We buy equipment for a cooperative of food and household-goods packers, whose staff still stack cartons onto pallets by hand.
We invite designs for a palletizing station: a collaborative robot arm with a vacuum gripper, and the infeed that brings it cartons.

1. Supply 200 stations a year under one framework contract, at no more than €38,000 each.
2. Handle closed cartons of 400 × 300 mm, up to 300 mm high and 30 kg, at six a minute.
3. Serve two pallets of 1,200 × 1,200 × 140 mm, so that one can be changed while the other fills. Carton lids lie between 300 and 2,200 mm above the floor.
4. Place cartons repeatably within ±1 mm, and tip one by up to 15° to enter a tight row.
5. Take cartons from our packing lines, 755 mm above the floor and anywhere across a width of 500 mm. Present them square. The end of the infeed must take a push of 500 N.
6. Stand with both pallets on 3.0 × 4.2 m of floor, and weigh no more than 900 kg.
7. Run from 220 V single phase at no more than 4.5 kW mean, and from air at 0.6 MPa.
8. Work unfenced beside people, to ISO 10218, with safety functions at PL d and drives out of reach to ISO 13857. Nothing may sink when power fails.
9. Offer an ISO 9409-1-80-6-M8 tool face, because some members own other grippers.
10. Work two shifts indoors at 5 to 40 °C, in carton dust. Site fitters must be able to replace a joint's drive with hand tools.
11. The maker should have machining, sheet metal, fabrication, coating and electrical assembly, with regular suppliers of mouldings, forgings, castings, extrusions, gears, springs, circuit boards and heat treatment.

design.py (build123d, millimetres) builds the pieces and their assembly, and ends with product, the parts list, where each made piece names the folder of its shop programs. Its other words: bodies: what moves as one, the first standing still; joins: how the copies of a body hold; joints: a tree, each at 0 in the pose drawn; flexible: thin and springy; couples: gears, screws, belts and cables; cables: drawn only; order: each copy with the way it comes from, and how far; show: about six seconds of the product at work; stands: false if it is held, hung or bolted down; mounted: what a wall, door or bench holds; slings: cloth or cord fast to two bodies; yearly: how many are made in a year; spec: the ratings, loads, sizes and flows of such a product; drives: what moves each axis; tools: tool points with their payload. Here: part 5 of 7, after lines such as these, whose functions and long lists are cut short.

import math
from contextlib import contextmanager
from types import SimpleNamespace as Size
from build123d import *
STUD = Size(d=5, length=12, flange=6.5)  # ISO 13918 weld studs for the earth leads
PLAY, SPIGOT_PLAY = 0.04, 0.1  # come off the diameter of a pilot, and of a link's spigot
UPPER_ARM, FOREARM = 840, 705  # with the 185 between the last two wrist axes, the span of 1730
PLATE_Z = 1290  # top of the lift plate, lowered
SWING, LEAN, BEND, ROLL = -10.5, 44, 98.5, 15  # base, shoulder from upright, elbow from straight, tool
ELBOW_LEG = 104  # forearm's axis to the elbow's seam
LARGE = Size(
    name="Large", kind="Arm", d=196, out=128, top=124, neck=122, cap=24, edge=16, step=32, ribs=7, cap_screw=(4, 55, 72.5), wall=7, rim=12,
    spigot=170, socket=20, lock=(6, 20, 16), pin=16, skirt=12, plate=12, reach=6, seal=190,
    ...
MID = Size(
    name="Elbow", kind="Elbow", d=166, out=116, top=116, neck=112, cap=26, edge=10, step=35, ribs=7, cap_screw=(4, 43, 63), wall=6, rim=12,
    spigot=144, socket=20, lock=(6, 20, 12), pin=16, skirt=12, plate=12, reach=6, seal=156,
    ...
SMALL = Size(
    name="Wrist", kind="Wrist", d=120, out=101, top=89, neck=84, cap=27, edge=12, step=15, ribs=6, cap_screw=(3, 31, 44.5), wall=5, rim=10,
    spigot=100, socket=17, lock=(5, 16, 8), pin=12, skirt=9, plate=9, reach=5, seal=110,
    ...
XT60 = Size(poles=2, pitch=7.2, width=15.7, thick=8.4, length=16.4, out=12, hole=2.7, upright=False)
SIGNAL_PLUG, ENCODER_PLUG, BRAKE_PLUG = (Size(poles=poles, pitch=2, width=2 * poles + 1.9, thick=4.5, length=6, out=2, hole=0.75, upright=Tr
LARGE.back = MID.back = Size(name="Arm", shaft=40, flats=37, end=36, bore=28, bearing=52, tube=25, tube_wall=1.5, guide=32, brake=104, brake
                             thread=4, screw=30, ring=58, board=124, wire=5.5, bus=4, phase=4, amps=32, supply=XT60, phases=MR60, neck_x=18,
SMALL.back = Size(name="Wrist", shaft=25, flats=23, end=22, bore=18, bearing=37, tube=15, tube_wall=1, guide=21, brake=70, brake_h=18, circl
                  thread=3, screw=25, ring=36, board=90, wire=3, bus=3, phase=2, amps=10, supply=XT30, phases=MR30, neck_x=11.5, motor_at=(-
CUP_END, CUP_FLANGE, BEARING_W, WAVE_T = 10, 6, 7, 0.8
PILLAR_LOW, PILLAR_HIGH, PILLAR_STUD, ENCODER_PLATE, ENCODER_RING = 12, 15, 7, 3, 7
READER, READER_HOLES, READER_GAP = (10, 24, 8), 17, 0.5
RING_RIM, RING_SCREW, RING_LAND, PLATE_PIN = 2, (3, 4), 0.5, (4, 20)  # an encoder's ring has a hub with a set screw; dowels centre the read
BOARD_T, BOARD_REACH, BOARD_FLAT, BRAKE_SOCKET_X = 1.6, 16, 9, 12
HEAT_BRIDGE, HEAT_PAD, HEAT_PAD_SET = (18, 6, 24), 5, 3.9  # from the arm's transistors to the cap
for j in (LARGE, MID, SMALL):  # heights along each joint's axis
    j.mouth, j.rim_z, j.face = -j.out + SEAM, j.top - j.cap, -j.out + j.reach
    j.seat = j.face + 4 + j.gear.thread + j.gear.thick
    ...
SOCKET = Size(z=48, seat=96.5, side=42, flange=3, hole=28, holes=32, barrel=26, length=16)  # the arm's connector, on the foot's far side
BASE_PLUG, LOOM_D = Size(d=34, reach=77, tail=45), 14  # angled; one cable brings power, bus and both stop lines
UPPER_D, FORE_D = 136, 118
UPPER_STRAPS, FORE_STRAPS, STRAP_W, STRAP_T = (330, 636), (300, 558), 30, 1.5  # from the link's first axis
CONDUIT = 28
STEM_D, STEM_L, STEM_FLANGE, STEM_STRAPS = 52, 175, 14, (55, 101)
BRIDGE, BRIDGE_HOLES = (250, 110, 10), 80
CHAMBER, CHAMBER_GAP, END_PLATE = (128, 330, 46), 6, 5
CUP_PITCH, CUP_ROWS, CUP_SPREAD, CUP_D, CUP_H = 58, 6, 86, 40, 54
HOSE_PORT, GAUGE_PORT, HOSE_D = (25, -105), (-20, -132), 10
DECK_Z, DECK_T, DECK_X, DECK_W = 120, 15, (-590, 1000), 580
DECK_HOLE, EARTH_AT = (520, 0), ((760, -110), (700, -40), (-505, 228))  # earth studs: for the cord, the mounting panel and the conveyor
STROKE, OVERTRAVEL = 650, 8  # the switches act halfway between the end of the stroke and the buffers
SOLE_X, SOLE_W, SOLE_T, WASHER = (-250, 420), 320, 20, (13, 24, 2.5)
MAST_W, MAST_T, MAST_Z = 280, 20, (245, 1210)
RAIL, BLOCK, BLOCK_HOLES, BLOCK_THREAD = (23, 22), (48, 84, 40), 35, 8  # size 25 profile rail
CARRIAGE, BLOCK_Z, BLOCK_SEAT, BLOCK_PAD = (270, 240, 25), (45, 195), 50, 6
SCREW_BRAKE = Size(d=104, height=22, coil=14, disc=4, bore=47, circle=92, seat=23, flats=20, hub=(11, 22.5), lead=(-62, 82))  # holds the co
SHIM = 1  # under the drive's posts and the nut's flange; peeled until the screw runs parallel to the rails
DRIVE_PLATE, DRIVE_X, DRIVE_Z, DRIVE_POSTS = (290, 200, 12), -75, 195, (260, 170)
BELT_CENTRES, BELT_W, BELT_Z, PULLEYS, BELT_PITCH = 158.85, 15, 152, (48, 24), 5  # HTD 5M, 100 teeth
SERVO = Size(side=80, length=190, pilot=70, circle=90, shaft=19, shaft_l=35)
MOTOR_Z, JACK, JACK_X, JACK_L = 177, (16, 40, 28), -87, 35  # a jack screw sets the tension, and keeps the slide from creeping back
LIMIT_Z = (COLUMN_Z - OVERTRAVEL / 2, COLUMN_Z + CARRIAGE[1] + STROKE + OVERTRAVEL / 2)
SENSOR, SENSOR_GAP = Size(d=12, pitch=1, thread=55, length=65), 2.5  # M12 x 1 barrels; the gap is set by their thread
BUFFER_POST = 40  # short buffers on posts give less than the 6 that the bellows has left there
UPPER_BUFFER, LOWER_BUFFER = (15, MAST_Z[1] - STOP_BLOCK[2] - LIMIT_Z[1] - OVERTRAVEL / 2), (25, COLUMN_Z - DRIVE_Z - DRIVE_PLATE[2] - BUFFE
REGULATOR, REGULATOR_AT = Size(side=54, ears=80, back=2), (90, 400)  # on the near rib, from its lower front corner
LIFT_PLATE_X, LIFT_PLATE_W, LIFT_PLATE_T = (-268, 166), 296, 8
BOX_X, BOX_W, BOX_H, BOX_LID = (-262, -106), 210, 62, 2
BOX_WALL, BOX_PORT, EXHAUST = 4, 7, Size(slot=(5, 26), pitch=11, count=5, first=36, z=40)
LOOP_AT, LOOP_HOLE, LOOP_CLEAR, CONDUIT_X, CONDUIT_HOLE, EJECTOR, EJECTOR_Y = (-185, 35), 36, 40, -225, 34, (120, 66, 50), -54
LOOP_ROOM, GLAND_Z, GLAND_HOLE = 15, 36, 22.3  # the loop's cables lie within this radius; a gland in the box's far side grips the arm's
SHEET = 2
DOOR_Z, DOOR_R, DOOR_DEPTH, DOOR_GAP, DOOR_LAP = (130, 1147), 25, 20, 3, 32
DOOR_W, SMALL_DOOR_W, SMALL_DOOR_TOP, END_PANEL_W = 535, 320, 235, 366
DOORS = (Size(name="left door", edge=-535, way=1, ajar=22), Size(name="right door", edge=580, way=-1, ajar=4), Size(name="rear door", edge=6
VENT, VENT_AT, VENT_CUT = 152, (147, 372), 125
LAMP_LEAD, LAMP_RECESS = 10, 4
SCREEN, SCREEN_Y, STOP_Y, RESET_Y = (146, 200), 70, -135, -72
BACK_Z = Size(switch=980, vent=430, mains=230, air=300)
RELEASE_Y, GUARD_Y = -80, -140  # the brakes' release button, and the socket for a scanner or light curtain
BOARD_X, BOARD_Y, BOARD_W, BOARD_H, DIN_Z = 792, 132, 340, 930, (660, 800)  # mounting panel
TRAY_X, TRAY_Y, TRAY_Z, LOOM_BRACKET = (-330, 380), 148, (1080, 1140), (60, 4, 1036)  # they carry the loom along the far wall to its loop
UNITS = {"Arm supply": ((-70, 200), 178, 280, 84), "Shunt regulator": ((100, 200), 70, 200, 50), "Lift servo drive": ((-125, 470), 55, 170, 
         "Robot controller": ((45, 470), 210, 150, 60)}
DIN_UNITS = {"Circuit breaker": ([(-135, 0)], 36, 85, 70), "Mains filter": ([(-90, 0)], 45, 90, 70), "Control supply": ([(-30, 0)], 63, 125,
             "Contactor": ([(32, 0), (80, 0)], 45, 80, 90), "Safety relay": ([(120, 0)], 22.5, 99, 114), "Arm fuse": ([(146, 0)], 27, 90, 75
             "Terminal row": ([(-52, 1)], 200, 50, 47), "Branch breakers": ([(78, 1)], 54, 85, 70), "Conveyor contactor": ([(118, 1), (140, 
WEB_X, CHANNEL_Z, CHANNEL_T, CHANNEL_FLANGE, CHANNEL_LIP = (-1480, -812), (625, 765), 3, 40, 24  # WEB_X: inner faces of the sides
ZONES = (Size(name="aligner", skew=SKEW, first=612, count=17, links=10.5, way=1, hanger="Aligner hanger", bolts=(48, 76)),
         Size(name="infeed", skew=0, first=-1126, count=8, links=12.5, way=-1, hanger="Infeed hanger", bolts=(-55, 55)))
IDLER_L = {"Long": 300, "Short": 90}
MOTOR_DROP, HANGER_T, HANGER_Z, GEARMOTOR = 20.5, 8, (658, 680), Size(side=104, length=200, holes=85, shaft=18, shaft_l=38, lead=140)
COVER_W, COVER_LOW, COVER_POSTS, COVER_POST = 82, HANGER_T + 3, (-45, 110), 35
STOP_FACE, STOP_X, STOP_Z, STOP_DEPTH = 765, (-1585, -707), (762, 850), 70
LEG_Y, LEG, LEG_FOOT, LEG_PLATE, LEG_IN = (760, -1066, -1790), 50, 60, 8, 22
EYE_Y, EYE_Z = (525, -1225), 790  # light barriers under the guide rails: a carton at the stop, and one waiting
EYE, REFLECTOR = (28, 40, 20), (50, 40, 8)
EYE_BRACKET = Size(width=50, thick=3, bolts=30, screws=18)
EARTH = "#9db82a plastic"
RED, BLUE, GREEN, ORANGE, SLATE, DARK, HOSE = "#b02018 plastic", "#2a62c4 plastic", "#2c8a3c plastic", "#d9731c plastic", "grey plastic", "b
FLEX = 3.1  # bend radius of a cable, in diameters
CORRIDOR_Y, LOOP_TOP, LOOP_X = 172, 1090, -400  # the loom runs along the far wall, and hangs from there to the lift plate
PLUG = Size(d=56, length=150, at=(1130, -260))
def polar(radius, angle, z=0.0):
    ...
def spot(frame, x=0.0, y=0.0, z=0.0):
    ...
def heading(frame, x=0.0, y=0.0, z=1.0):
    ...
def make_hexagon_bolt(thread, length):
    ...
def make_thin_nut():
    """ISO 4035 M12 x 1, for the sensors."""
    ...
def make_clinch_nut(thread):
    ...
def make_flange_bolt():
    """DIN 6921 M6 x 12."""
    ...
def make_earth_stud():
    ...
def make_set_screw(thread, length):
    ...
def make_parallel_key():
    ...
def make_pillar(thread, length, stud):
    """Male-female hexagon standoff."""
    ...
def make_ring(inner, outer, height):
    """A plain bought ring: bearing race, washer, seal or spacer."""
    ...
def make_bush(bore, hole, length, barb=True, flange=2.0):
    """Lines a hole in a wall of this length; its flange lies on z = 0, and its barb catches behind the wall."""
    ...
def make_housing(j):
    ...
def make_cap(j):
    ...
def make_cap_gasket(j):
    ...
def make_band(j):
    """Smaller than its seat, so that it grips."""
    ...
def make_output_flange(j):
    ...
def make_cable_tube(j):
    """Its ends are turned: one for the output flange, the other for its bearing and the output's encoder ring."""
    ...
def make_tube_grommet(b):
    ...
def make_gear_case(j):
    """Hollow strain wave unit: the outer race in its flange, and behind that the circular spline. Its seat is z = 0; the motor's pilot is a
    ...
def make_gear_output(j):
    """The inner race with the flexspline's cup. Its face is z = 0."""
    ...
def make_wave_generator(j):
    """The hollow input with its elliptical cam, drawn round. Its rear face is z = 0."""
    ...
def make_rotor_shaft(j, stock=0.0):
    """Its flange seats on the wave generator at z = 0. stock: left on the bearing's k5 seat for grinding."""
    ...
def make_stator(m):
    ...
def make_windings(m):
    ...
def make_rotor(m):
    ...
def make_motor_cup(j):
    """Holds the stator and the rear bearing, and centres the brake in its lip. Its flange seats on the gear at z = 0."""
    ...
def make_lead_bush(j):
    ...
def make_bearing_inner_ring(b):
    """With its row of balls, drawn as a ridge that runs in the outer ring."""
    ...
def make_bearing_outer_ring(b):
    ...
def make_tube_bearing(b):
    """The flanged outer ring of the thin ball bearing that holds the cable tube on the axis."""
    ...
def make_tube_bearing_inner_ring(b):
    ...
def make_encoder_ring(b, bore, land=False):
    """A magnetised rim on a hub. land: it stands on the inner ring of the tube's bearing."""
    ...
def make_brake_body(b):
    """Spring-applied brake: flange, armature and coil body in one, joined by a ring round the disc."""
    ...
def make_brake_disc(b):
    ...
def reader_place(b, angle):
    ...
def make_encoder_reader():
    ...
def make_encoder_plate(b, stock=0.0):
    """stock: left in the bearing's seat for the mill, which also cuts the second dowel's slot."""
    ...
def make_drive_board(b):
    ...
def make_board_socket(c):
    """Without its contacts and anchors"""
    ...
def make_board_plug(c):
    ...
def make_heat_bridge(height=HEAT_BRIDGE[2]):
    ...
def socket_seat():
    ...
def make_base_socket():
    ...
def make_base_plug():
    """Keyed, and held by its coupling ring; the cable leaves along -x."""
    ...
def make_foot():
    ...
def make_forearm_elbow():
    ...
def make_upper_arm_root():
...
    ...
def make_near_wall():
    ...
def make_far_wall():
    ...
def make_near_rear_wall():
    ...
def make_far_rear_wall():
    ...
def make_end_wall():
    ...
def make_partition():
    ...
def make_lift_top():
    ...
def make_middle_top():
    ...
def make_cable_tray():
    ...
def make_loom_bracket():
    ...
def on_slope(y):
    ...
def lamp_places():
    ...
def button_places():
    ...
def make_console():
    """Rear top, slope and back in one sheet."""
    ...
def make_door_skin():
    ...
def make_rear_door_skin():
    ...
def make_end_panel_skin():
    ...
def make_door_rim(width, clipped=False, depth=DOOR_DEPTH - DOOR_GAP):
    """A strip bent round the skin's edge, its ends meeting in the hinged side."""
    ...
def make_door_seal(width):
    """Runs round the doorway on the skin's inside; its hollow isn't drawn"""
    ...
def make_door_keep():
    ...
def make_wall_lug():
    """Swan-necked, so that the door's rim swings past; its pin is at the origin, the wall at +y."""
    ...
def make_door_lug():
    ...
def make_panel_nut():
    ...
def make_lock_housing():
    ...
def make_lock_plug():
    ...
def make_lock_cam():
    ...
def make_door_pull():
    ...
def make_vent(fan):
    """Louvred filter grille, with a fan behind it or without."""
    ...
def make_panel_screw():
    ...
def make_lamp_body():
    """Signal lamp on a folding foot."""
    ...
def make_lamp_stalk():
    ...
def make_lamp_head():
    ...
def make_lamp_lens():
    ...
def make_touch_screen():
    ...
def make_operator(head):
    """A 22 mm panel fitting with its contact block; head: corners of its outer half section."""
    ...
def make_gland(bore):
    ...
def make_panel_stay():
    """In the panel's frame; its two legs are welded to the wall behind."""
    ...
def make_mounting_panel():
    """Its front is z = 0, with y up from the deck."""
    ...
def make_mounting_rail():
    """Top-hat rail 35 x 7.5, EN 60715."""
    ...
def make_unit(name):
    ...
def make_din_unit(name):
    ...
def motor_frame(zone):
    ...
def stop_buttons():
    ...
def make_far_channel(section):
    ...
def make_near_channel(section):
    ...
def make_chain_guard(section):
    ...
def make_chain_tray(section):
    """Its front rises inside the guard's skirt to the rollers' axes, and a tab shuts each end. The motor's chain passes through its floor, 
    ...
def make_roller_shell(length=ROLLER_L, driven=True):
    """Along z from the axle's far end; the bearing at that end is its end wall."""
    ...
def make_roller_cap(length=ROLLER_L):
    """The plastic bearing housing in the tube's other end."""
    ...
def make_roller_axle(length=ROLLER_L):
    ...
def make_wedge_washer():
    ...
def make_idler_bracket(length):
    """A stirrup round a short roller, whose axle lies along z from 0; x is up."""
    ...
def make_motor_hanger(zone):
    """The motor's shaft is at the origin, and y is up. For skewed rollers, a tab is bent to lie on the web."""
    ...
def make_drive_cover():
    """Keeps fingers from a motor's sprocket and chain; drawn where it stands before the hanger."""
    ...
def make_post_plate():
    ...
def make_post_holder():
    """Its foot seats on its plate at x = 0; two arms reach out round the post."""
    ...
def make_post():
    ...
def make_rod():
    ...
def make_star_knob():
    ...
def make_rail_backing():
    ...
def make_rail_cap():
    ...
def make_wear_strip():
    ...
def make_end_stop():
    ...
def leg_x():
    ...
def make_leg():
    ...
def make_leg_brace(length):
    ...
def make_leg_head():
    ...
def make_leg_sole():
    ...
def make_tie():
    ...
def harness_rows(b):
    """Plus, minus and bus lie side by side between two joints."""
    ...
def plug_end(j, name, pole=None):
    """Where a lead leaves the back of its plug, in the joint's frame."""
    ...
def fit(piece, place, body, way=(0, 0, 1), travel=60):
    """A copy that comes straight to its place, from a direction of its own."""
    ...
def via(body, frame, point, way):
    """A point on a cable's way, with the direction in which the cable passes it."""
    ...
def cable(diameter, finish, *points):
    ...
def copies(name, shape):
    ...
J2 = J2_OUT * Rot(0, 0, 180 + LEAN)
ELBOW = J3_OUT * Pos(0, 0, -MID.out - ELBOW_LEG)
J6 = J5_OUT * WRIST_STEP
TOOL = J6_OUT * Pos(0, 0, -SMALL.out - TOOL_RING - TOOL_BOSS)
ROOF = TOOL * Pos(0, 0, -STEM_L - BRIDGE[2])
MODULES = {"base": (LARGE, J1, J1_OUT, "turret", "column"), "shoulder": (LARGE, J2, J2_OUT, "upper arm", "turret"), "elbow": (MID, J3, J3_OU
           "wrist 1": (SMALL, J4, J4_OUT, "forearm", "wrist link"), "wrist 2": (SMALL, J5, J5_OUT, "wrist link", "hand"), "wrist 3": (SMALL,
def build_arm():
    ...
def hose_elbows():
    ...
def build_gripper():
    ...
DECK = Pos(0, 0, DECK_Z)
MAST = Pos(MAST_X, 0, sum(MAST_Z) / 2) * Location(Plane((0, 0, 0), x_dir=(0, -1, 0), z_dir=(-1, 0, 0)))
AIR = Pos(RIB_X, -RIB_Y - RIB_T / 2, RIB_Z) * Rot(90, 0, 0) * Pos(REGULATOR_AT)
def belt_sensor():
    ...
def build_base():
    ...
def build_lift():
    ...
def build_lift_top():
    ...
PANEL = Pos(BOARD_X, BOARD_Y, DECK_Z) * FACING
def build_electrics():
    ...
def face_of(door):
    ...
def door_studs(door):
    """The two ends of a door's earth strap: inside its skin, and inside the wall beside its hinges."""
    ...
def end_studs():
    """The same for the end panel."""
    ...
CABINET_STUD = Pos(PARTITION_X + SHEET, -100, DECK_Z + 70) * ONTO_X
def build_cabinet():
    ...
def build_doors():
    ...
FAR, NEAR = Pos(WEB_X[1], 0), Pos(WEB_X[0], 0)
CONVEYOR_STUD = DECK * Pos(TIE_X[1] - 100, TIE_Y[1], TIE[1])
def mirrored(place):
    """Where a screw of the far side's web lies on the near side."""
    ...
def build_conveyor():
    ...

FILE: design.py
# ---------------------------------------------------------------- cables and hoses


def run(body, frame, diameter, *points):
    """A cable's way along straight legs, with a round bend at each corner."""
    points = [Vector(*p) for p in points]
    ways = [(b - a).normalized() for a, b in zip(points, points[1:])]
    marks = [(points[0], ways[0])]
    for corner, before, after in zip(points[1:], ways, ways[1:]):
        lead = FLEX * diameter * math.tan(math.radians(before.get_angle(after) / 2))
        marks += [(corner - before * lead, before), (corner + after * lead, after)]
    marks.append((points[-1], ways[-1]))
    return [via(body, frame, point, way) for k, (point, way) in enumerate(marks) if k == 0 or (point - marks[k - 1][0]).length > 0.8]


def back(way):
    return [[body, point, [-v for v in direction]] for body, point, direction in reversed(way)]


def trail(first, last, *points):
    """A free-hanging way through (body, frame, point); first and last are its directions at the ends."""
    at = [Vector(*spot(frame, *point)) for _, frame, point in points]
    ways = [Vector(*heading(points[0][1], *first))] + [(b - a).normalized() + (c - b).normalized() for a, b, c in zip(at, at[1:], at[2:])] + [Vector(*heading(points[-1][1], *last))]
    return [via(body, Location(), point, way) for (body, _, _), point, way in zip(points, at, ways)]


def core_size(b, k):
    return b.bus if k == 2 else b.wire


def supply_pole(b, k):
    """The two sizes of socket have their plus on opposite sides."""
    return k if b.supply is XT60 else 1 - k


def from_tube(j, frame, out_frame, body, out_body, k, d):
    """Core k of the harness, from a joint's output through its hollow shaft to its board."""
    row, low = harness_rows(j.back)[k], j.tube_end - 12
    if k == 2:
        x, y, z = plug_end(j, "tube bus")
        way = [(0, y, low), (0, y, z + FLEX * d), (x, y, z + FLEX * d), (x, y, z)]
    else:
        x, y, z = plug_end(j, "tube supply", supply_pole(j.back, k))
        way = [(x, 0, low), (x, 0, z), (x, y, z)]
    return [via(out_body, out_frame, (0, row, j.face - j.plate - 5), (0, 0, 1)), via(out_body, out_frame, (0, row, j.face + 10), (0, 0, 1)), *run(body, frame, d, *way)]


def to_neck(j, frame, body, k, d):
    """From a joint's board, down beside its motor and out along its neck."""
    b, row = j.back, harness_rows(j.back)[k]
    wide = max(plug_end(j, "neck supply")[0] + FLEX * b.wire + 1, j.cup.d / 2 + d / 2 + 3)
    x, y, z = plug_end(j, "neck bus") if k == 2 else plug_end(j, "neck supply", supply_pole(b, k))
    over = [(x, y, z + FLEX * d), (wide, y, z + FLEX * d)] if k == 2 else [(wide, y, z)]
    return run(body, frame, d, (x, y, z), *over, (wide, row, 0), (wide + FLEX * d + 1, row, 0))


def joint_leads(j, frame, body):
    """Motor, brake and both encoders, round the board's edge to their plugs."""
    b = j.back
    for phase in (-1, 0, 1):
        y, end, under = phase * (b.phase + 0.05) / 2, plug_end(j, "motor", 1 - phase), 0.87 * b.phase * abs(phase)  # three leads in a triangle
        z, out = j.lead + 0.58 * b.phase - under, end[0] - FLEX * b.phase - 1
        cable(b.phase, ORANGE, *run(body, frame, b.phase, (j.motor.rim + 1 - j.motor.d / 2, y, z), (out - under, y, z), (out, *end[1:]), end))
    starts = {"brake": (BRAKE_SOCKET_X, -math.sqrt((b.brake / 2) ** 2 - BRAKE_SOCKET_X ** 2), j.brake + 12), "motor encoder": spot(reader_place(b, 120), READER[0] / 2, 0, j.encoder - 4),
              "output encoder": spot(reader_place(b, 240), READER[0] / 2, 0, j.encoder + ENCODER_PLATE + 4)}
    for name, start in starts.items():
        x, y, z = plug_end(j, name)
        side = y + math.copysign(4 * FLEX, y)
        cable(2, SLATE, *run(body, frame, 2, start, (x, side, start[2]), (x, side, z + 2 * FLEX), (x, y, z + 2 * FLEX), (x, y, z)))


def terminal(name, dx=0.0, dy=0.0, which=0):
    """A point on the front of a unit on the mounting panel."""
    if name in UNITS:
        (x, y), _, _, depth = UNITS[name]
    else:
        places, _, _, depth = DIN_UNITS[name]
        x, y = places[which][0], DIN_Z[places[which][1]]
    return spot(PANEL, x + dx, y + dy, depth)


def patch(diameter, finish, start, end, level=160):
    """From one unit's front to another's, standing so far off the panel."""
    y = BOARD_Y - level - diameter
    cable(diameter, finish, *run("frame", Location(), diameter, start, (start[0], y, start[2]), (end[0], y, end[2]), end))


def from_panel(diameter, start, level, *onward):
    return run("frame", Location(), diameter, start, (start[0], BOARD_Y - level, start[2]), *onward)


def to_fitting(diameter, finish, start, level, place, depth):
    """From a unit to the back of something in the cabinet's skin."""
    cable(diameter, finish, *from_panel(diameter, start, level, spot(place, 0, 0, -depth - 7 * diameter), spot(place, 0, 0, -depth)))


def up_the_lift(diameter, start, k, *onward):
    """Cable k of the loom, from the panel (or from start by the onward points) through the tray to the slack loop under the lift plate."""
    level, z, (dx, dy, _) = BOARD_Y - 190 - 9 * k, LOOP_TOP + 11 * k, polar(LOOP_ROOM - diameter / 2, 72 * k)
    y, ends = LOOP_AT[1] + dy, LOOM_BRACKET[2] - 11
    first = [*onward, (*onward[-1][:2], z)] if onward else [(start[0], level, start[2]), (start[0], level, z), (560, level, z)]
    fixed = run("frame", Location(), diameter, start, *first, (430, CORRIDOR_Y, z), (LOOP_X - dx, CORRIDOR_Y, z), (LOOP_X - dx, y, z), (LOOP_X - dx, y, ends))
    hanging = (LOOP_AT[0] + dx, y)
    return fixed + [via("column", Location(), (*hanging, ends - STROKE / 2), (0, 0, 1))], hanging


def under_the_deck(diameter, start, k, *onward):
    (dx, dy, _), level = polar(10 * (k < 5), 72 * k), 200 + 8 * k
    x, y = DECK_HOLE[0] + dx, DECK_HOLE[1] + dy
    return from_panel(diameter, start, level, (start[0], BOARD_Y - level, 330 + 10 * k), (x, y, 330 + 10 * k), (x, y, 30), *onward)


def wire_arm():
    joints = list(MODULES.values())
    for j, frame, _, body, _ in joints:
        joint_leads(j, frame, body)

    x, y, z = plug_end(SMALL, "tube bus")
    cable(SMALL.back.bus, SLATE, *run("hand", J6, SMALL.back.bus, (x, y, z), (x, y, z + 8)))  # 120 ohms in a sleeve on the last plug end the bus

    def tube(n, k, d):
        return from_tube(*joints[n], k, d)

    def neck(n, k, d):
        return to_neck(joints[n][0], joints[n][1], joints[n][3], k, d)

    loom, (x0, y0) = up_the_lift(LOOM_D, terminal("Terminal row", -35), 0)
    level, tail = PLATE_Z + GLAND_Z, spot(Pos(0, 0, PLATE_Z) * socket_seat(), -BASE_PLUG.tail, 0, BASE_PLUG.reach)
    cable(LOOM_D, DARK, *loom, *run("column", Location(), LOOM_D, (x0, y0, PLATE_Z - 40), (x0, y0, level), (x0, tail[1], level), tail))
    for k, finish in enumerate((RED, DARK, SLATE)):
        heavy, light, y = core_size(LARGE.back, k), core_size(SMALL.back, k), harness_rows(LARGE.back)[k]
        level = PLATE_Z + SOCKET.z + y
        cable(heavy, finish, *run("column", Location(), heavy, (0, SOCKET.seat - SOCKET.length, level), (0, y, level), (0, y, level + 30)), *tube(0, k, heavy))
        cable(heavy, finish, *neck(0, k, heavy), *tube(1, k, heavy))
        cable(heavy, finish, *neck(1, k, heavy), *back(neck(2, k, heavy)))
        cable(light, finish, *back(tube(2, k, light)), *run("forearm", ELBOW, 4 * light, (0, y, 60), (0, y, 0), (200, y, 0)), *back(neck(3, k, light)))
        for n in (3, 4):
            cable(light, finish, *back(tube(n, k, light)), *back(neck(n + 1, k, light)))


def wire_cabinet():
    screen, (stop, reset, switch, gland, air, release, guard) = on_slope(SCREEN_Y), button_places()
    plug = Pos(*PLUG.at, PLUG.d / 2) * Rot(90, 0, 0)
    fit("Mains plug", plug, "frame", (0, 1, 0))
    inside = spot(gland, 0, 0, -48)
    cable(12, DARK, *run("frame", Location(), 12, spot(plug), (PLUG.at[0], inside[1], PLUG.d / 2), (PLUG.at[0], inside[1], inside[2]), (inside[0] - 70, *inside[1:]),
                         (inside[0] - 70, inside[1], BACK_Z.switch - 120), spot(switch, 0, 0, -118), spot(switch, 0, 0, -48)))
    to_fitting(7, DARK, terminal("Circuit breaker", 0, 12), 215, switch * Pos(4, 0), 48)
    patch(7, DARK, terminal("Circuit breaker", 0, -12), terminal("Mains filter", 0, -12), 90)
    patch(7, DARK, terminal("Mains filter", 0, 12), terminal("Terminal row", -90), 95)
    patch(7, DARK, terminal("Terminal row", -75), terminal("Arm supply", -70, 110), 180)
    patch(7, DARK, terminal("Terminal row", -63), terminal("Branch breakers", 0, 15), 100)
    for dx, end, level in ((-18, terminal("Control supply", -15, 20), 135), (0, terminal("Lift servo drive", 0, 65), 180),
                           (16, terminal("Conveyor contactor", 0, 18), 105), (22, terminal("Conveyor contactor", 0, 18, 1), 115)):
        patch(6, DARK, terminal("Branch breakers", dx, -15), end, level)

    patch(5.5, RED, terminal("Arm supply", 60, 110), terminal("Arm fuse", 0, -14), 135)
    patch(5.5, RED, terminal("Arm fuse", 0, 14), terminal("Contactor", 0, -14), 140)
    patch(5.5, RED, terminal("Contactor", 0, 14), terminal("Contactor", 0, 14, 1), 105)
    patch(5.5, RED, terminal("Contactor", 0, -14, 1), terminal("Shunt regulator", -13, -70), 125)
    patch(5.5, DARK, terminal("Arm supply", 60, -110), terminal("Shunt regulator", 13, -70), 105)
    for finish, side in ((RED, -1), (DARK, 1)):
        patch(5.5, finish, terminal("Shunt regulator", 13 * side, 70), terminal("Terminal row", 14 * side - 35, -8), 168 + 4 * side)
    patch(4, SLATE, terminal("Robot controller", -45, 60), terminal("Terminal row", -12, -8), 150)  # the arm's bus
    patch(3, RED, terminal("Arm supply", 45, 110), terminal("Terminal row", 88, -8), 145)  # a fused terminal feeds the arm's two stop lines
    patch(3, RED, terminal("Terminal row", 88, 8), terminal("Safety relay", -7, 22), 122)
    for k in range(2):  # gate drivers, brakes
        patch(3, RED, terminal("Safety relay", -7, -14 - 8 * k), terminal("Terminal row", 28 * k - 49, 8), 144 + 4 * k)

    patch(4, BLUE, terminal("Control supply", 15, 20), terminal("Terminal row", 0), 128)
    patch(4, BLUE, terminal("Terminal row", 20), terminal("Robot controller", -60, 60), 135)
    patch(4, BLUE, terminal("Terminal row", 40), terminal("Safety relay", 0, 20), 128)
    for k, end in enumerate((terminal("Contactor", -14), terminal("Contactor", -14, 0, 1), terminal("Lift servo drive", 0, 45), terminal("Robot controller", 90, 60))):
        patch(3, SLATE, terminal("Safety relay", 0, 4 - 8 * k), end, 164 if k == 2 else 126 + 4 * k)
    patch(4, GREEN, terminal("Robot controller", -90, -55), terminal("Lift servo drive", 0, -55), 164)
    for k in range(len(ZONES)):  # each coil is fed through the safety relay, and switched by the controller
        patch(3, SLATE, terminal("Safety relay", 7, 22 - 44 * k), terminal("Conveyor contactor", -4, 0, k), 128)
        patch(3, SLATE, terminal("Robot controller", 60 + 12 * k, 60), terminal("Conveyor contactor", 4, 0, k), 140)
    to_fitting(4, SLATE, terminal("Safety relay", -6, 12), 250, stop, 48)
    to_fitting(4, SLATE, terminal("Safety relay", 6, 12), 225, reset, 48)
    to_fitting(4, SLATE, terminal("Safety relay", 7, 4), BOARD_Y - RELEASE_Y, release, 48)
    to_fitting(4, SLATE, terminal("Safety relay", 7, -4), BOARD_Y - GUARD_Y, guard, 48)
    to_fitting(5, GREEN, terminal("Robot controller", 30, 60), 175, screen, 30)
    to_fitting(4, BLUE, terminal("Terminal row", 75), 120, screen * Pos(0, -40), 30)
    for k, lamp in enumerate(lamp_places()):
        to_fitting(4, SLATE, terminal("Robot controller", 15 * k - 30, 60), 200, lamp, -LAMP_RECESS)
    fan = face_of(DOORS[2]) * Pos(VENT_AT)
    cable(3, BLUE, *from_panel(3, terminal("Terminal row", 60), 200, (700, -60, 960)), *run("rear door", fan, 3, (-40, 0, -75), (0, 0, -75), (0, 0, -48)))

    plugs, motor_z = -BELT_CENTRES - SERVO.side / 2 - 16, MOTOR_Z + SERVO.length - 45
    for d, finish, dz in ((8, ORANGE, 15), (6, GREEN, -15)):
        z = motor_z + dz
        cable(d, finish, *from_panel(d, terminal("Lift servo drive", 0, dz), 190, (560, -40, z), (430, CORRIDOR_Y, z), (plugs - 70, CORRIDOR_Y, z), (plugs - 70, 0, z), (plugs, 0, z)))
    coil = DRIVE_Z - SCREW_BRAKE.coil + 2
    for finish, start, z, way in ((ORANGE, terminal("Lift servo drive", 0, -35), 270, [(*SCREW_BRAKE.lead, coil), Vector(SCREW_BRAKE.lead).normalized() * SCREW_BRAKE.d / 2 + Vector(0, 0, coil)]),
                                  (SLATE, terminal("Safety relay", -7, 4), 285, [spot(belt_sensor(), 0, 0, -SENSOR.length)])):
        x, y, _ = way[0]
        cable(4, finish, *from_panel(4, start, 172, (start[0], BOARD_Y - 172, z), (560, -40, z), (430, CORRIDOR_Y, z), (x, CORRIDOR_Y, z), (x, y, z), *way))
    for k, z in enumerate(LIMIT_Z):
        cable(4, SLATE, *from_panel(4, terminal("Robot controller", 15 * k - 60, -60), 185, (570, 0, min(z, 1060)), (470, 0, z), spot(MAST, 0, z - sum(MAST_Z) / 2, BLOCK[2] - BLOCK_PAD - SENSOR_GAP - SENSOR.length)))
    for k, side in enumerate(sides()):
        lead, turn = (spot(DECK * side * pallet_sensors()[k], 0, 0, -behind) for behind in (SENSOR.length + 1, SENSOR.length + 22))
        cable(4, SLATE, *under_the_deck(4, terminal("Robot controller", 15 * k - 20, -60), k, (*turn[:2], 30), turn, lead))
    away, lip = WEB_X[1] + 110, WEB_X[0] - CHANNEL_FLANGE

    def to_eye(y, side):
        x, beside = lip + EYE[2] / 2, y + side * (EYE_BRACKET.width / 2 + 15)
        return [(lip - 20, beside, 30), (lip - 20, beside, EYE_Z), (x, beside, EYE_Z), (x, y + side * EYE[0] / 2, EYE_Z)]

    cable(4, SLATE, *under_the_deck(4, terminal("Robot controller", 20, -60), 2, (away, 0, 30), *to_eye(EYE_Y[0], 1)))  # four cores; a tee at the first eye serves the second
    cable(4, SLATE, *run("frame", Location(), 4, *reversed(to_eye(EYE_Y[0], -1)), *to_eye(EYE_Y[1], -1)))
    for k, zone in enumerate(ZONES):
        end = spot(FAR * motor_frame(zone), 0, 2 - GEARMOTOR.side / 2, -GEARMOTOR.lead)  # under the motor, clear of the pallets
        cable(7, DARK, *under_the_deck(7, terminal("Conveyor contactor", 0, -18, k), 3 + k, (away + 12, 12 * zone.way, 30), (away + 12, end[1] - 200 * zone.way, 30), (*end[:2], 30), end))
    first, second = (NEAR * mirrored(place) for place in stop_buttons())

    def up_to(button, aside):
        x, y, z = spot(button, 0, aside, 48)
        return [(x + 30, y, 20), (x + 30, y, z), (x, y, z)]

    cable(4, SLATE, *under_the_deck(4, terminal("Safety relay", -7, -4), 5, (up_to(first, 3)[0][0], 0, 20), *up_to(first, 3)))
    cable(4, SLATE, *run("frame", Location(), 4, *reversed(up_to(first, -3)), *up_to(second, 0)))
    inlet, corner = air_port(-1), air_port(-1, 45)
    cable(10, BLUE, *run("frame", Location(), 10, spot(air, 0, 0, 24), spot(air, 0, 0, -70), (spot(air)[0] - 70, corner[1], BACK_Z.air), (*corner[:2], BACK_Z.air), corner, inlet))


def air_port(side, out=0):
    return spot(AIR, side * (REGULATOR.side / 2 + out), 0, REGULATOR.back + REGULATOR.side / 2)

def wire_earth():
    """The cord's earth core has a stud of its own; from the deck, a lead goes on to each sheet and frame."""
    def tip(stud, out=0):
        return spot(stud, 0, 0, STUD.length + out)

    cord, panel, outside = (DECK * Pos(at) for at in EARTH_AT)
    split = Vector(spot(button_places()[3], 0, 0, -30))
    cable(4, EARTH, *run("frame", Location(), 4, split, (tip(cord)[0], split.Y, split.Z), (*tip(cord)[:2], split.Z), tip(cord)))
    cable(4, EARTH, *from_panel(4, terminal("Terminal row", -97, 8), BOARD_Y - tip(panel)[1], tip(panel)))
    cable(4, EARTH, *from_panel(4, terminal("Terminal row", -97, -8), BOARD_Y - tip(CABINET_STUD)[1], (terminal("Terminal row", -97)[0], *tip(CABINET_STUD)[1:]), tip(CABINET_STUD)))
    cable(4, EARTH, *run("frame", Location(), 4, tip(outside), tip(outside, 28), tip(CONVEYOR_STUD, 20), tip(CONVEYOR_STUD)))
    for body, (moving, fixed) in [(door.name, door_studs(door)) for door in DOORS] + [("frame", end_studs())]:  # long enough for the door's swing
        cable(3, EARTH, *run(body, moving, 3, (0, 0, STUD.length), (0, 0, 45)), *back(run("frame", fixed, 3, (0, 0, STUD.length), (0, 0, 90))))


def lay_air():
    """Air and the valves' cable go up the lift to the ejectors; two vacuum hoses go on in the conduit."""
    flank, port = EJECTOR_Y + EJECTOR[1] / 2, PLATE_Z + BOX_H / 2
    for k, d, finish, (source, *onward) in ((3, 10, BLUE, [air_port(1), air_port(1, 160)]), (4, 5, SLATE, [terminal("Robot controller", -75, 50)])):
        loom, (x, y) = up_the_lift(d, source, k, *onward)
        cable(d, finish, *loom, *run("column", Location(), d, (x, y, PLATE_Z - 40), (x, y, port + 3 * d - 20), (x, flank, port + 3 * d - 20)))
    plate, beside = Pos(0, 0, PLATE_Z), [-(tube + CONDUIT) / 2 - 0.5 for tube in (UPPER_D, FORE_D, STEM_D)]

    def strapped(body, frame, at, y):
        return [(body, frame, (at + way * STRAP_W, y, 0)) for way in (-1, 1)]

    mouth = -STEM_STRAPS[1] - STRAP_W / 2 - 2
    cable(CONDUIT, DARK, *trail(
        (0, 1, 0), (0, 0, -1), ("column", plate, (CONDUIT_X, flank, BOX_H / 2)), ("column", plate, (CONDUIT_X, BOX_W / 2, BOX_H / 2)), ("column", plate, (CONDUIT_X + 2, BOX_W / 2 + 25, BOX_H / 2)),
        ("column", plate, (-110, 235, 40)), ("column", plate, (90, 215, 45)), ("column", plate, (238, 127, 27)), ("turret", plate, (307, 22, -11)), ("turret", plate, (342, -97, -22)),
        ("turret", plate, (340, -180, 52)), ("upper arm", J2, (-235, -157, -70)), ("upper arm", J2, (-25, -153, -25)), ("upper arm", J2, (142, -124, 0)),
        *[point for at in UPPER_STRAPS for point in strapped("upper arm", J2, at, beside[0])], ("upper arm", J2, (760, -103, -15)), ("upper arm", J2, (845, -112, -50)),
        ("forearm", ELBOW, (-82, -72, 120)), ("forearm", ELBOW, (-40, -97, 60)), ("forearm", ELBOW, (30, -104, 15)), ("forearm", ELBOW, (169, -92, 0)),
        *[point for at in FORE_STRAPS for point in strapped("forearm", ELBOW, at, beside[1])], ("forearm", ELBOW, (682, -88, 0)),
        ("hand", TOOL, (-24, 125, 123)), ("hand", TOOL, (-125, 122, 100)), ("gripper", TOOL, (-208, 55, 81)), ("gripper", TOOL, (-186, -30, 67)), ("gripper", TOOL, (-112, -35, 26)),
        ("gripper", TOOL, (-68, -14, -16)), ("gripper", TOOL, (beside[2], 0, STRAP_W / 3 - STEM_STRAPS[0])), ("gripper", TOOL, (beside[2], 0, mouth))))
    top = mouth + STEM_L + BRIDGE[2]
    for (dx, dy), elbow, bends in zip(((-5, 4), (3, -6)), hose_elbows(), ([(-47, -12, 42), (-48, -45, 24)], [(-30, -30, 48), (-2, -72, 28), (35, -101, 23)])):
        cable(HOSE_D, HOSE, *trail((0, 0, -1), (-1, 0, 0), ("gripper", ROOF, (beside[2] + dx, dy, top + 10)), *[("gripper", ROOF, bend) for bend in bends], ("gripper", ROOF * elbow, (26, 0, 22))))


def pose(x, y, z, lift, square=0, tilt=0):
    """Joint values that bring the cups' lips to a point, facing down and turned so far from the x axis."""
    aside = LARGE.neck + LARGE.out - MID.out - ELBOW_LEG + SMALL.out + SMALL.neck
    out = math.sqrt(x * x + y * y - aside * aside)
    swing = math.degrees(math.atan2(-y, -x) - math.atan2(aside, out))
    out, up = out - SMALL.out - SMALL.neck, z + J6.position.Z - ROOF.position.Z + CHAMBER[2] + CUP_H - J2.position.Z - lift
    bend = math.acos((out * out + up * up - UPPER_ARM ** 2 - FOREARM ** 2) / (2 * UPPER_ARM * FOREARM))
    lean = math.degrees(math.atan2(out, up) - math.atan2(FOREARM * math.sin(bend), UPPER_ARM + FOREARM * math.cos(bend)))
    shoulder, elbow = lean - LEAN, math.degrees(bend) - BEND
    moves = {"lift": lift, "base": swing - SWING, "shoulder": shoulder, "elbow": elbow, "wrist 1": shoulder + elbow, "wrist 2": tilt, "wrist 3": square - swing - ROLL}
    return {joint: round(value, 1) for joint, value in moves.items()}


PICK, PLACE = (sum(WEB_X) / 2, STOP_FACE - 200), (150, -1000)  # a carton 300 high at the end stop, and the near pallet

# ---------------------------------------------------------------- the station, in the order in which it is built

build_base()
build_lift()
build_electrics()
build_cabinet()
build_lift_top()
build_doors()
build_arm()
build_gripper()
build_conveyor()
wire_cabinet()
wire_earth()
wire_arm()
lay_air()


if __name__ == "__main__":
    assembly = Compound(children=[
        *copies("Large housing", make_housing(LARGE)),  # Large housing
        *copies("Large cap", make_cap(LARGE)),  # Large cap
        *copies("Large cap gasket", make_cap_gasket(LARGE)),  # Large cap gasket
        *copies("Large band", make_band(LARGE)),  # Large band
        *copies("Large output flange", make_output_flange(LARGE)),  # Large output flange
        *copies("Large cable tube", make_cable_tube(LARGE)),  # Large cable tube
        *copies("Large rotor shaft", make_rotor_shaft(LARGE)),  # Large rotor shaft
        *copies("Large motor cup", make_motor_cup(LARGE)),  # Large motor cup
        *copies("Large gear case", make_gear_case(LARGE)),  # Large gear case
        *copies("Large gear output", make_gear_output(LARGE)),  # Large gear output
        *copies("Large wave generator", make_wave_generator(LARGE)),  # Large wave generator
        *copies("Large stator", make_stator(LARGE.motor)),  # Large stator
        *copies("Large windings", make_windings(LARGE.motor)),  # Large windings
        *copies("Large rotor", make_rotor(LARGE.motor)),  # Large rotor
        *copies("Large lead bush", make_lead_bush(LARGE)),  # Large lead bush
        *copies("Large lip seal", make_ring(LARGE.spigot - SPIGOT_PLAY, LARGE.seal, LARGE.reach)),  # Large lip seal
        *copies("Elbow housing", make_housing(MID)),  # Elbow housing
        *copies("Elbow cap", make_cap(MID)),  # Elbow cap
        *copies("Elbow cap gasket", make_cap_gasket(MID)),  # Elbow cap gasket
        *copies("Elbow band", make_band(MID)),  # Elbow band
        *copies("Elbow output flange", make_output_flange(MID)),  # Elbow output flange
        *copies("Elbow cable tube", make_cable_tube(MID)),  # Elbow cable tube
        *copies("Elbow rotor shaft", make_rotor_shaft(MID)),  # Elbow rotor shaft
        *copies("Elbow motor cup", make_motor_cup(MID)),  # Elbow motor cup
        *copies("Elbow gear case", make_gear_case(MID)),  # Elbow gear case
        *copies("Elbow gear output", make_gear_output(MID)),  # Elbow gear output
        *copies("Elbow wave generator", make_wave_generator(MID)),  # Elbow wave generator
        *copies("Elbow stator", make_stator(MID.motor)),  # Elbow stator
        *copies("Elbow windings", make_windings(MID.motor)),  # Elbow windings
        *copies("Elbow rotor", make_rotor(MID.motor)),  # Elbow rotor
        *copies("Elbow lead bush", make_lead_bush(MID)),  # Elbow lead bush
        *copies("Elbow lip seal", make_ring(MID.spigot - SPIGOT_PLAY, MID.seal, MID.reach)),  # Elbow lip seal
        *copies("Wrist housing", make_housing(SMALL)),  # Wrist housing
        *copies("Wrist cap", make_cap(SMALL)),  # Wrist cap
        *copies("Wrist cap gasket", make_cap_gasket(SMALL)),  # Wrist cap gasket
        *copies("Wrist band", make_band(SMALL)),  # Wrist band
        *copies("Wrist output flange", make_output_flange(SMALL)),  # Wrist output flange
        *copies("Wrist cable tube", make_cable_tube(SMALL)),  # Wrist cable tube
        *copies("Wrist rotor shaft", make_rotor_shaft(SMALL)),  # Wrist rotor shaft
        *copies("Wrist motor cup", make_motor_cup(SMALL)),  # Wrist motor cup
        *copies("Wrist gear case", make_gear_case(SMALL)),  # Wrist gear case
        *copies("Wrist gear output", make_gear_output(SMALL)),  # Wrist gear output
        *copies("Wrist wave generator", make_wave_generator(SMALL)),  # Wrist wave generator
        *copies("Wrist stator", make_stator(SMALL.motor)),  # Wrist stator
        *copies("Wrist windings", make_windings(SMALL.motor)),  # Wrist windings
        *copies("Wrist rotor", make_rotor(SMALL.motor)),  # Wrist rotor
        *copies("Wrist lead bush", make_lead_bush(SMALL)),  # Wrist lead bush
        *copies("Wrist lip seal", make_ring(SMALL.spigot - SPIGOT_PLAY, SMALL.seal, SMALL.reach)),  # Wrist lip seal
        *copies("Arm bearing inner ring", make_bearing_inner_ring(LARGE.back)),  # Arm bearing inner ring
        *copies("Arm bearing outer ring", make_bearing_outer_ring(LARGE.back)),  # Arm bearing outer ring
        *copies("Arm wave spring", make_ring(LARGE.back.bearing - 5, LARGE.back.bearing - 0.8, WAVE_T)),  # Arm wave spring
        *copies("Arm brake body", make_brake_body(LARGE.back)),  # Arm brake body
        *copies("Arm brake disc", make_brake_disc(LARGE.back)),  # Arm brake disc
        *copies("Elbow brake body", make_brake_body(MID.back)),  # Elbow brake body
        *copies("Elbow brake disc", make_brake_disc(MID.back)),  # Elbow brake disc
        *copies("Arm motor encoder ring", make_encoder_ring(LARGE.back, LARGE.back.end)),  # Arm motor encoder ring
        *copies("Arm motor encoder reader", make_encoder_reader()),  # Arm motor encoder reader
        *copies("Arm output encoder ring", make_encoder_ring(LARGE.back, LARGE.back.tube, True)),  # Arm output encoder ring
        *copies("Arm output encoder reader", make_encoder_reader()),  # Arm output encoder reader
        *copies("Arm low pillar", make_pillar(LARGE.back.thread, PILLAR_LOW, PILLAR_STUD)),  # Arm low pillar
        *copies("Arm high pillar", make_pillar(LARGE.back.thread, PILLAR_HIGH, PILLAR_STUD)),  # Arm high pillar
        *copies("Arm tube bearing", make_tube_bearing(LARGE.back)),  # Arm tube bearing
        *copies("Arm tube bearing inner ring", make_tube_bearing_inner_ring(LARGE.back)),  # Arm tube bearing inner ring
        *copies("Arm tube grommet", make_tube_grommet(LARGE.back)),  # Arm tube grommet
        *copies("Arm encoder plate", make_encoder_plate(LARGE.back)),  # Arm encoder plate
        *copies("Arm drive board", make_drive_board(LARGE.back)),  # Arm drive board
        *copies("Elbow drive board", make_drive_board(MID.back)),  # Elbow drive board
        *copies("Wrist bearing inner ring", make_bearing_inner_ring(SMALL.back)),  # Wrist bearing inner ring
        *copies("Wrist bearing outer ring", make_bearing_outer_ring(SMALL.back)),  # Wrist bearing outer ring
        *copies("Wrist wave spring", make_ring(SMALL.back.bearing - 5, SMALL.back.bearing - 0.8, WAVE_T)),  # Wrist wave spring
        *copies("Wrist brake body", make_brake_body(SMALL.back)),  # Wrist brake body
        *copies("Wrist brake disc", make_brake_disc(SMALL.back)),  # Wrist brake disc
        *copies("Wrist motor encoder ring", make_encoder_ring(SMALL.back, SMALL.back.end)),  # Wrist motor encoder ring
        *copies("Wrist motor encoder reader", make_encoder_reader()),  # Wrist motor encoder reader
        *copies("Wrist output encoder ring", make_encoder_ring(SMALL.back, SMALL.back.tube, True)),  # Wrist output encoder ring
        *copies("Wrist output encoder reader", make_encoder_reader()),  # Wrist output encoder reader
        *copies("Wrist low pillar", make_pillar(SMALL.back.thread, PILLAR_LOW, PILLAR_STUD)),  # Wrist low pillar
        *copies("Wrist high pillar", make_pillar(SMALL.back.thread, PILLAR_HIGH, PILLAR_STUD)),  # Wrist high pillar
        *copies("Wrist tube bearing", make_tube_bearing(SMALL.back)),  # Wrist tube bearing
        *copies("Wrist tube bearing inner ring", make_tube_bearing_inner_ring(SMALL.back)),  # Wrist tube bearing inner ring
        *copies("Wrist tube grommet", make_tube_grommet(SMALL.back)),  # Wrist tube grommet
        *copies("Wrist encoder plate", make_encoder_plate(SMALL.back)),  # Wrist encoder plate
        *copies("Wrist drive board", make_drive_board(SMALL.back)),  # Wrist drive board
        *copies("Heat bridge", make_heat_bridge()),  # Heat bridge
        *copies("Heat pad", make_heat_bridge(HEAT_PAD)),  # Heat pad
        *copies("Arm supply socket", make_board_socket(LARGE.back.supply)),  # Arm supply socket
        *copies("Arm supply plug", make_board_plug(LARGE.back.supply)),  # Arm supply plug
        *copies("Arm motor socket", make_board_socket(LARGE.back.phases)),  # Arm motor socket
        *copies("Arm motor plug", make_board_plug(LARGE.back.phases)),  # Arm motor plug
        *copies("Wrist supply socket", make_board_socket(SMALL.back.supply)),  # Wrist supply socket
        *copies("Wrist supply plug", make_board_plug(SMALL.back.supply)),  # Wrist supply plug
        *copies("Wrist motor socket", make_board_socket(SMALL.back.phases)),  # Wrist motor socket
        *copies("Wrist motor plug", make_board_plug(SMALL.back.phases)),  # Wrist motor plug
        *copies("Signal socket", make_board_socket(SIGNAL_PLUG)),  # Signal socket
        *copies("Signal plug", make_board_plug(SIGNAL_PLUG)),  # Signal plug
        *copies("Encoder socket", make_board_socket(ENCODER_PLUG)),  # Encoder socket
        *copies("Encoder plug", make_board_plug(ENCODER_PLUG)),  # Encoder plug
        *copies("Brake socket", make_board_socket(BRAKE_PLUG)),  # Brake socket
        *copies("Brake plug", make_board_plug(BRAKE_PLUG)),  # Brake plug
        *copies("Base socket", make_base_socket()),  # Base socket
        *copies("Base plug", make_base_plug()),  # Base plug
        *copies("Foot", make_foot()),  # Foot
        *copies("Forearm elbow", make_forearm_elbow()),  # Forearm elbow
        *copies("Upper arm root", make_upper_arm_root()),  # Upper arm root
        *copies("Upper arm tip", make_upper_arm_tip()),  # Upper arm tip
        *copies("Upper arm tube", make_upper_arm_tube()),  # Upper arm tube
        *copies("Forearm root", make_forearm_root()),  # Forearm root
        *copies("Forearm tip", make_forearm_tip()),  # Forearm tip
        *copies("Forearm tube", make_forearm_tube()),  # Forearm tube
        *copies("Tool flange", make_tool_flange()),  # Tool flange
        *copies("Upper arm strap", make_strap(UPPER_D)),  # Upper arm strap
        *copies("Forearm strap", make_strap(FORE_D)),  # Forearm strap
        *copies("Stem strap", make_strap(STEM_D)),  # Stem strap
        *copies("Upper arm buckle", make_buckle()),  # Upper arm buckle
        *copies("Forearm buckle", make_buckle()),  # Forearm buckle
        *copies("Stem buckle", make_buckle()),  # Stem buckle
        *copies("Stem", make_stem()),  # Stem
        *copies("Bridge", make_bridge()),  # Bridge
        *copies("End plate", make_end_plate()),  # End plate
        *copies("Chamber", make_chamber()),  # Chamber
        *copies("End gasket", make_end_gasket()),  # End gasket
        *copies("Cup fitting", make_cup_fitting()),  # Cup fitting
        *copies("Suction cup", make_suction_cup()),  # Suction cup
        *copies("Hose elbow", make_hose_elbow()),  # Hose elbow
        *copies("Vacuum gauge", make_vacuum_gauge()),  # Vacuum gauge
        *copies("Port plug", make_port_plug()),  # Port plug
        *copies("Deck", make_deck()),  # Deck
        *copies("Long beam", make_long_beam()),  # Long beam
        *copies("Cross beam", make_cross_beam()),  # Cross beam
        *copies("Pallet guide", make_pallet_guide()),  # Pallet guide
        *copies("Pallet stop", make_pallet_stop()),  # Pallet stop
        *copies("Lift plate", make_lift_plate()),  # Lift plate
        *copies("Sole plate", make_sole_plate()),  # Sole plate
        *copies("Mast plate", make_mast_plate()),  # Mast plate
        *copies("Mast rib", make_mast_rib()),  # Mast rib
        *copies("Mast foot", make_mast_foot()),  # Mast foot
        *copies("Column", make_column()),  # Column
        *copies("Nut plate", make_nut_plate()),  # Nut plate
        *copies("Column head", make_column_head()),  # Column head
        *copies("Carriage plate", make_carriage_plate()),  # Carriage plate
        *copies("Drive plate", make_drive_plate()),  # Drive plate
        *copies("Drive post", make_drive_post()),  # Drive post
        *copies("Slide post", make_slide_post()),  # Slide post
        *copies("Jack block", make_jack_block()),  # Jack block
        *copies("Belt guard", make_belt_guard()),  # Belt guard
        *copies("Stop block", make_stop_block()),  # Stop block
        *copies("Motor slide", make_motor_slide()),  # Motor slide
        *copies("Upper bellows frame", make_upper_bellows_frame()),  # Upper bellows frame
        *copies("Lower bellows frame", make_lower_bellows_frame()),  # Lower bellows frame
        *copies("Junction box", make_junction_box()),  # Junction box
        *copies("Box lid", make_box_lid()),  # Box lid
        *copies("Box back", make_box_back()),  # Box back
        *copies("Base foot", make_levelling_foot(16, 100, DECK_Z - 2)),  # Base foot
        *copies("Limit switch", make_sensor()),  # Limit switch
        *copies("Pallet sensor", make_sensor()),  # Pallet sensor
        *copies("Belt sensor", make_sensor()),  # Belt sensor
        *copies("Washer M12", make_ring(*WASHER)),  # Washer M12
        *copies("Sensor nut", make_thin_nut()),  # Sensor nut
        *copies("Air regulator", make_air_regulator()),  # Air regulator
        *copies("Earth stud", make_earth_stud()),  # Earth stud
        *copies("Rail", make_rail()),  # Rail
        *copies("Rail block", make_rail_block()),  # Rail block
        *copies("Ball screw", make_ball_screw()),  # Ball screw
        *copies("Ball nut", make_ball_nut()),  # Ball nut
        *copies("Support housing", make_support_housing()),  # Support housing
        *copies("Support race", make_support_race()),  # Support race
        *copies("Lock nut", make_lock_nut()),  # Lock nut
        *copies("Screw brake body", make_screw_brake_body()),  # Screw brake body
        *copies("Screw brake disc", make_screw_brake_disc()),  # Screw brake disc
        *copies("Post shim", make_spacer(10, 20, SHIM)),  # Post shim
        *copies("Nut shim", make_spacer(8.4, 14, SHIM)),  # Nut shim
        *copies("Jack screw", make_hexagon_bolt(6, JACK_L)),  # Jack screw
        *copies("Servo case", make_servo_case()),  # Servo case
        *copies("Servo shaft", make_servo_shaft()),  # Servo shaft
        *copies("Screw pulley", make_pulley(PULLEYS[0], 20)),  # Screw pulley
        *copies("Motor pulley", make_pulley(PULLEYS[1], SERVO.shaft)),  # Motor pulley
        *copies("Parallel key", make_parallel_key()),  # Parallel key
        *copies("Set screw M6x8", make_set_screw(6, 8)),  # Set screw M6x8
        *copies("Set screw M3x4", make_set_screw(*RING_SCREW)),  # Set screw M3x4
        *copies("Lift belt", make_lift_belt()),  # Lift belt
        *copies("Buffer post", make_pillar(6, BUFFER_POST, 10)),  # Buffer post
        *copies("Lower buffer", make_buffer(*LOWER_BUFFER)),  # Lower buffer
        *copies("Upper buffer", make_buffer(*UPPER_BUFFER)),  # Upper buffer
        *copies("Conduit bush", make_bush(CONDUIT, CONDUIT_HOLE, BOX_WALL)),  # Conduit bush
        *copies("Loop bush", make_bush(31, LOOP_HOLE, LIFT_PLATE_T)),  # Loop bush
        *copies("Deck bush", make_bush(34, 40, DECK_T)),  # Deck bush
        *copies("Harness gland", make_gland(LOOM_D)),  # Harness gland
        *copies("Loom bush", make_bush(31, LOOP_HOLE, LOOM_BRACKET[1])),  # Loom bush
        *copies("Lamp bush", make_bush(7, LAMP_LEAD, SHEET)),  # Lamp bush
        *copies("Brake lead bush", make_bush(7, LAMP_LEAD, DRIVE_PLATE[2])),  # Brake lead bush
        *copies("Bellows", make_bellows()),  # Bellows
        *copies("Ejector", make_ejector()),  # Ejector
        *copies("Near wall", make_near_wall()),  # Near wall
        *copies("Far wall", make_far_wall()),  # Far wall
        *copies("Near rear wall", make_near_rear_wall()),  # Near rear wall
        *copies("Far rear wall", make_far_rear_wall()),  # Far rear wall
        *copies("End wall", make_end_wall()),  # End wall
        *copies("Partition", make_partition()),  # Partition
        *copies("Lift top", make_lift_top()),  # Lift top
        *copies("Middle top", make_middle_top()),  # Middle top
        *copies("Console", make_console()),  # Console
        *copies("Door skin", make_door_skin()),  # Door skin
        *copies("Rear door skin", make_rear_door_skin()),  # Rear door skin
        *copies("End panel skin", make_end_panel_skin()),  # End panel skin
        *copies("Door rim", make_door_rim(DOOR_W)),  # Door rim
        *copies("Rear door rim", make_door_rim(SMALL_DOOR_W, True)),  # Rear door rim
        *copies("End panel rim", make_door_rim(END_PANEL_W, depth=DOOR_DEPTH)),  # End panel rim
        *copies("Panel sleeve", make_spacer(8, 16, DOOR_DEPTH - SHEET)),  # Panel sleeve
        *copies("Cable tray", make_cable_tray()),  # Cable tray
        *copies("Loom bracket", make_loom_bracket()),  # Loom bracket
        *copies("Wall lug", make_wall_lug()),  # Wall lug
        *copies("Door lug", make_door_lug()),  # Door lug
        *copies("Door keep", make_door_keep()),  # Door keep
        *copies("Door seal", make_door_seal(DOOR_W)),  # Door seal
        *copies("Rear door seal", make_door_seal(SMALL_DOOR_W)),  # Rear door seal
        *copies("Mounting panel", make_mounting_panel()),  # Mounting panel
        *copies("Panel stay", make_panel_stay()),  # Panel stay
        *copies("Lock housing", make_lock_housing()),  # Lock housing
        *copies("Lock plug", make_lock_plug()),  # Lock plug
        *copies("Lock cam", make_lock_cam()),  # Lock cam
        *copies("Panel nut", make_panel_nut()),  # Panel nut
        *copies("Door pull", make_door_pull()),  # Door pull
        *copies("Filter fan", make_vent(True)),  # Filter fan
        *copies("Inlet grille", make_vent(False)),  # Inlet grille
        *copies("Panel screw", make_panel_screw()),  # Panel screw
        *copies("Clinch nut M4", make_clinch_nut(4)),  # Clinch nut M4
        *copies("Clinch nut M5", make_clinch_nut(5)),  # Clinch nut M5
        *copies("Flange bolt M6x12", make_flange_bolt()),  # Flange bolt M6x12
        *copies("Lamp body", make_lamp_body()),  # Lamp body
        *copies("Lamp stalk", make_lamp_stalk()),  # Lamp stalk
        *copies("Lamp head", make_lamp_head()),  # Lamp head
        *copies("White lamp lens", make_lamp_lens()),  # White lamp lens
        *copies("Green lamp lens", make_lamp_lens()),  # Green lamp lens
        *copies("Touch screen", make_touch_screen()),  # Touch screen
        *copies("Emergency stop", make_operator([(30, 0), (30, 12), (22, 12), (22, 18), (40, 20), (40, 32, 8)])),  # Emergency stop
        *copies("Reset button", make_operator([(29, 0), (29, 12, 2)])),  # Reset button
        *copies("Release button", make_operator([(34, 0), (34, 16, 2)])),  # Release button
        *copies("Guard socket", make_operator([(28, 0), (28, 4), (20, 4), (20, 40, 2)])),  # Guard socket
        *copies("Main switch", make_operator([(64, 0), (64, 8), (44, 8), (44, 30, 4)])),  # Main switch
        *copies("Mains gland", make_gland(12)),  # Mains gland
        *copies("Air gland", make_gland(10)),  # Air gland
        *copies("Arm supply", make_unit("Arm supply")),  # Arm supply
        *copies("Shunt regulator", make_unit("Shunt regulator")),  # Shunt regulator
        *copies("Lift servo drive", make_unit("Lift servo drive")),  # Lift servo drive
        *copies("Robot controller", make_unit("Robot controller")),  # Robot controller
        *copies("Circuit breaker", make_din_unit("Circuit breaker")),  # Circuit breaker
        *copies("Mains filter", make_din_unit("Mains filter")),  # Mains filter
        *copies("Control supply", make_din_unit("Control supply")),  # Control supply
        *copies("Contactor", make_din_unit("Contactor")),  # Contactor
        *copies("Safety relay", make_din_unit("Safety relay")),  # Safety relay
        *copies("Terminal row", make_din_unit("Terminal row")),  # Terminal row
        *copies("Arm fuse", make_din_unit("Arm fuse")),  # Arm fuse
        *copies("Branch breakers", make_din_unit("Branch breakers")),  # Branch breakers
        *copies("Conveyor contactor", make_din_unit("Conveyor contactor")),  # Conveyor contactor
        *copies("Mounting rail", make_mounting_rail()),  # Mounting rail
        *copies("Long far channel", make_far_channel(0)),  # Long far channel
        *copies("Long near channel", make_near_channel(0)),  # Long near channel
        *copies("Long chain guard", make_chain_guard(0)),  # Long chain guard
        *copies("Long chain tray", make_chain_tray(0)),  # Long chain tray
        *copies("Long stringer", make_leg_brace(LEG_Y[0] - LEG_Y[1])),  # Long stringer
        *copies("Short far channel", make_far_channel(1)),  # Short far channel
        *copies("Short near channel", make_near_channel(1)),  # Short near channel
        *copies("Short chain guard", make_chain_guard(1)),  # Short chain guard
        *copies("Short chain tray", make_chain_tray(1)),  # Short chain tray
        *copies("Short stringer", make_leg_brace(LEG_Y[1] - LEG_Y[2])),  # Short stringer
        *copies("Cross brace", make_leg_brace(leg_x()[1] - leg_x()[0])),  # Cross brace
        *copies("Leg", make_leg()),  # Leg
        *copies("Leg head", make_leg_head()),  # Leg head
        *copies("Leg sole", make_leg_sole()),  # Leg sole
        *copies("Tie", make_tie()),  # Tie
        *copies("End stop", make_end_stop()),  # End stop
        *copies("Aligner hanger", make_motor_hanger(ZONES[0])),  # Aligner hanger
        *copies("Infeed hanger", make_motor_hanger(ZONES[1])),  # Infeed hanger
        *copies("Drive cover", make_drive_cover()),  # Drive cover
        *copies("Cover post", make_pillar(5, COVER_POST, PILLAR_STUD)),  # Cover post
        *copies("Wedge washer", make_wedge_washer()),  # Wedge washer
        *copies("Long idler bracket", make_idler_bracket(IDLER_L["Long"])),  # Long idler bracket
        *copies("Long idler", make_roller_shell(IDLER_L["Long"], False)),  # Long idler
        *copies("Long idler cap", make_roller_cap(IDLER_L["Long"])),  # Long idler cap
        *copies("Long idler axle", make_roller_axle(IDLER_L["Long"])),  # Long idler axle
        *copies("Short idler bracket", make_idler_bracket(IDLER_L["Short"])),  # Short idler bracket
        *copies("Short idler", make_roller_shell(IDLER_L["Short"], False)),  # Short idler
        *copies("Short idler cap", make_roller_cap(IDLER_L["Short"])),  # Short idler cap
        *copies("Short idler axle", make_roller_axle(IDLER_L["Short"])),  # Short idler axle
        *copies("Stop spacer", make_spacer(10, 14, STOP_Z[1] - CHANNEL_T - CHANNEL_Z[1])),  # Stop spacer
        *copies("Post plate", make_post_plate()),  # Post plate
        *copies("Post holder", make_post_holder()),  # Post holder
        *copies("Post", make_post()),  # Post
        *copies("Rod", make_rod()),  # Rod
        *copies("Rail backing", make_rail_backing()),  # Rail backing
        *copies("Wear strip", make_wear_strip()),  # Wear strip
        *copies("Rail cap", make_rail_cap()),  # Rail cap
        *copies("Clamp bolt", make_hexagon_bolt(8, 12)),  # Clamp bolt
        *copies("Star knob", make_star_knob()),  # Star knob

        *copies("Conveyor foot", make_levelling_foot(12, 70, LEG_FOOT + 35)),  # Conveyor foot
        *copies("Roller", make_roller_shell()),  # Roller
        *copies("Roller cap", make_roller_cap()),  # Roller cap
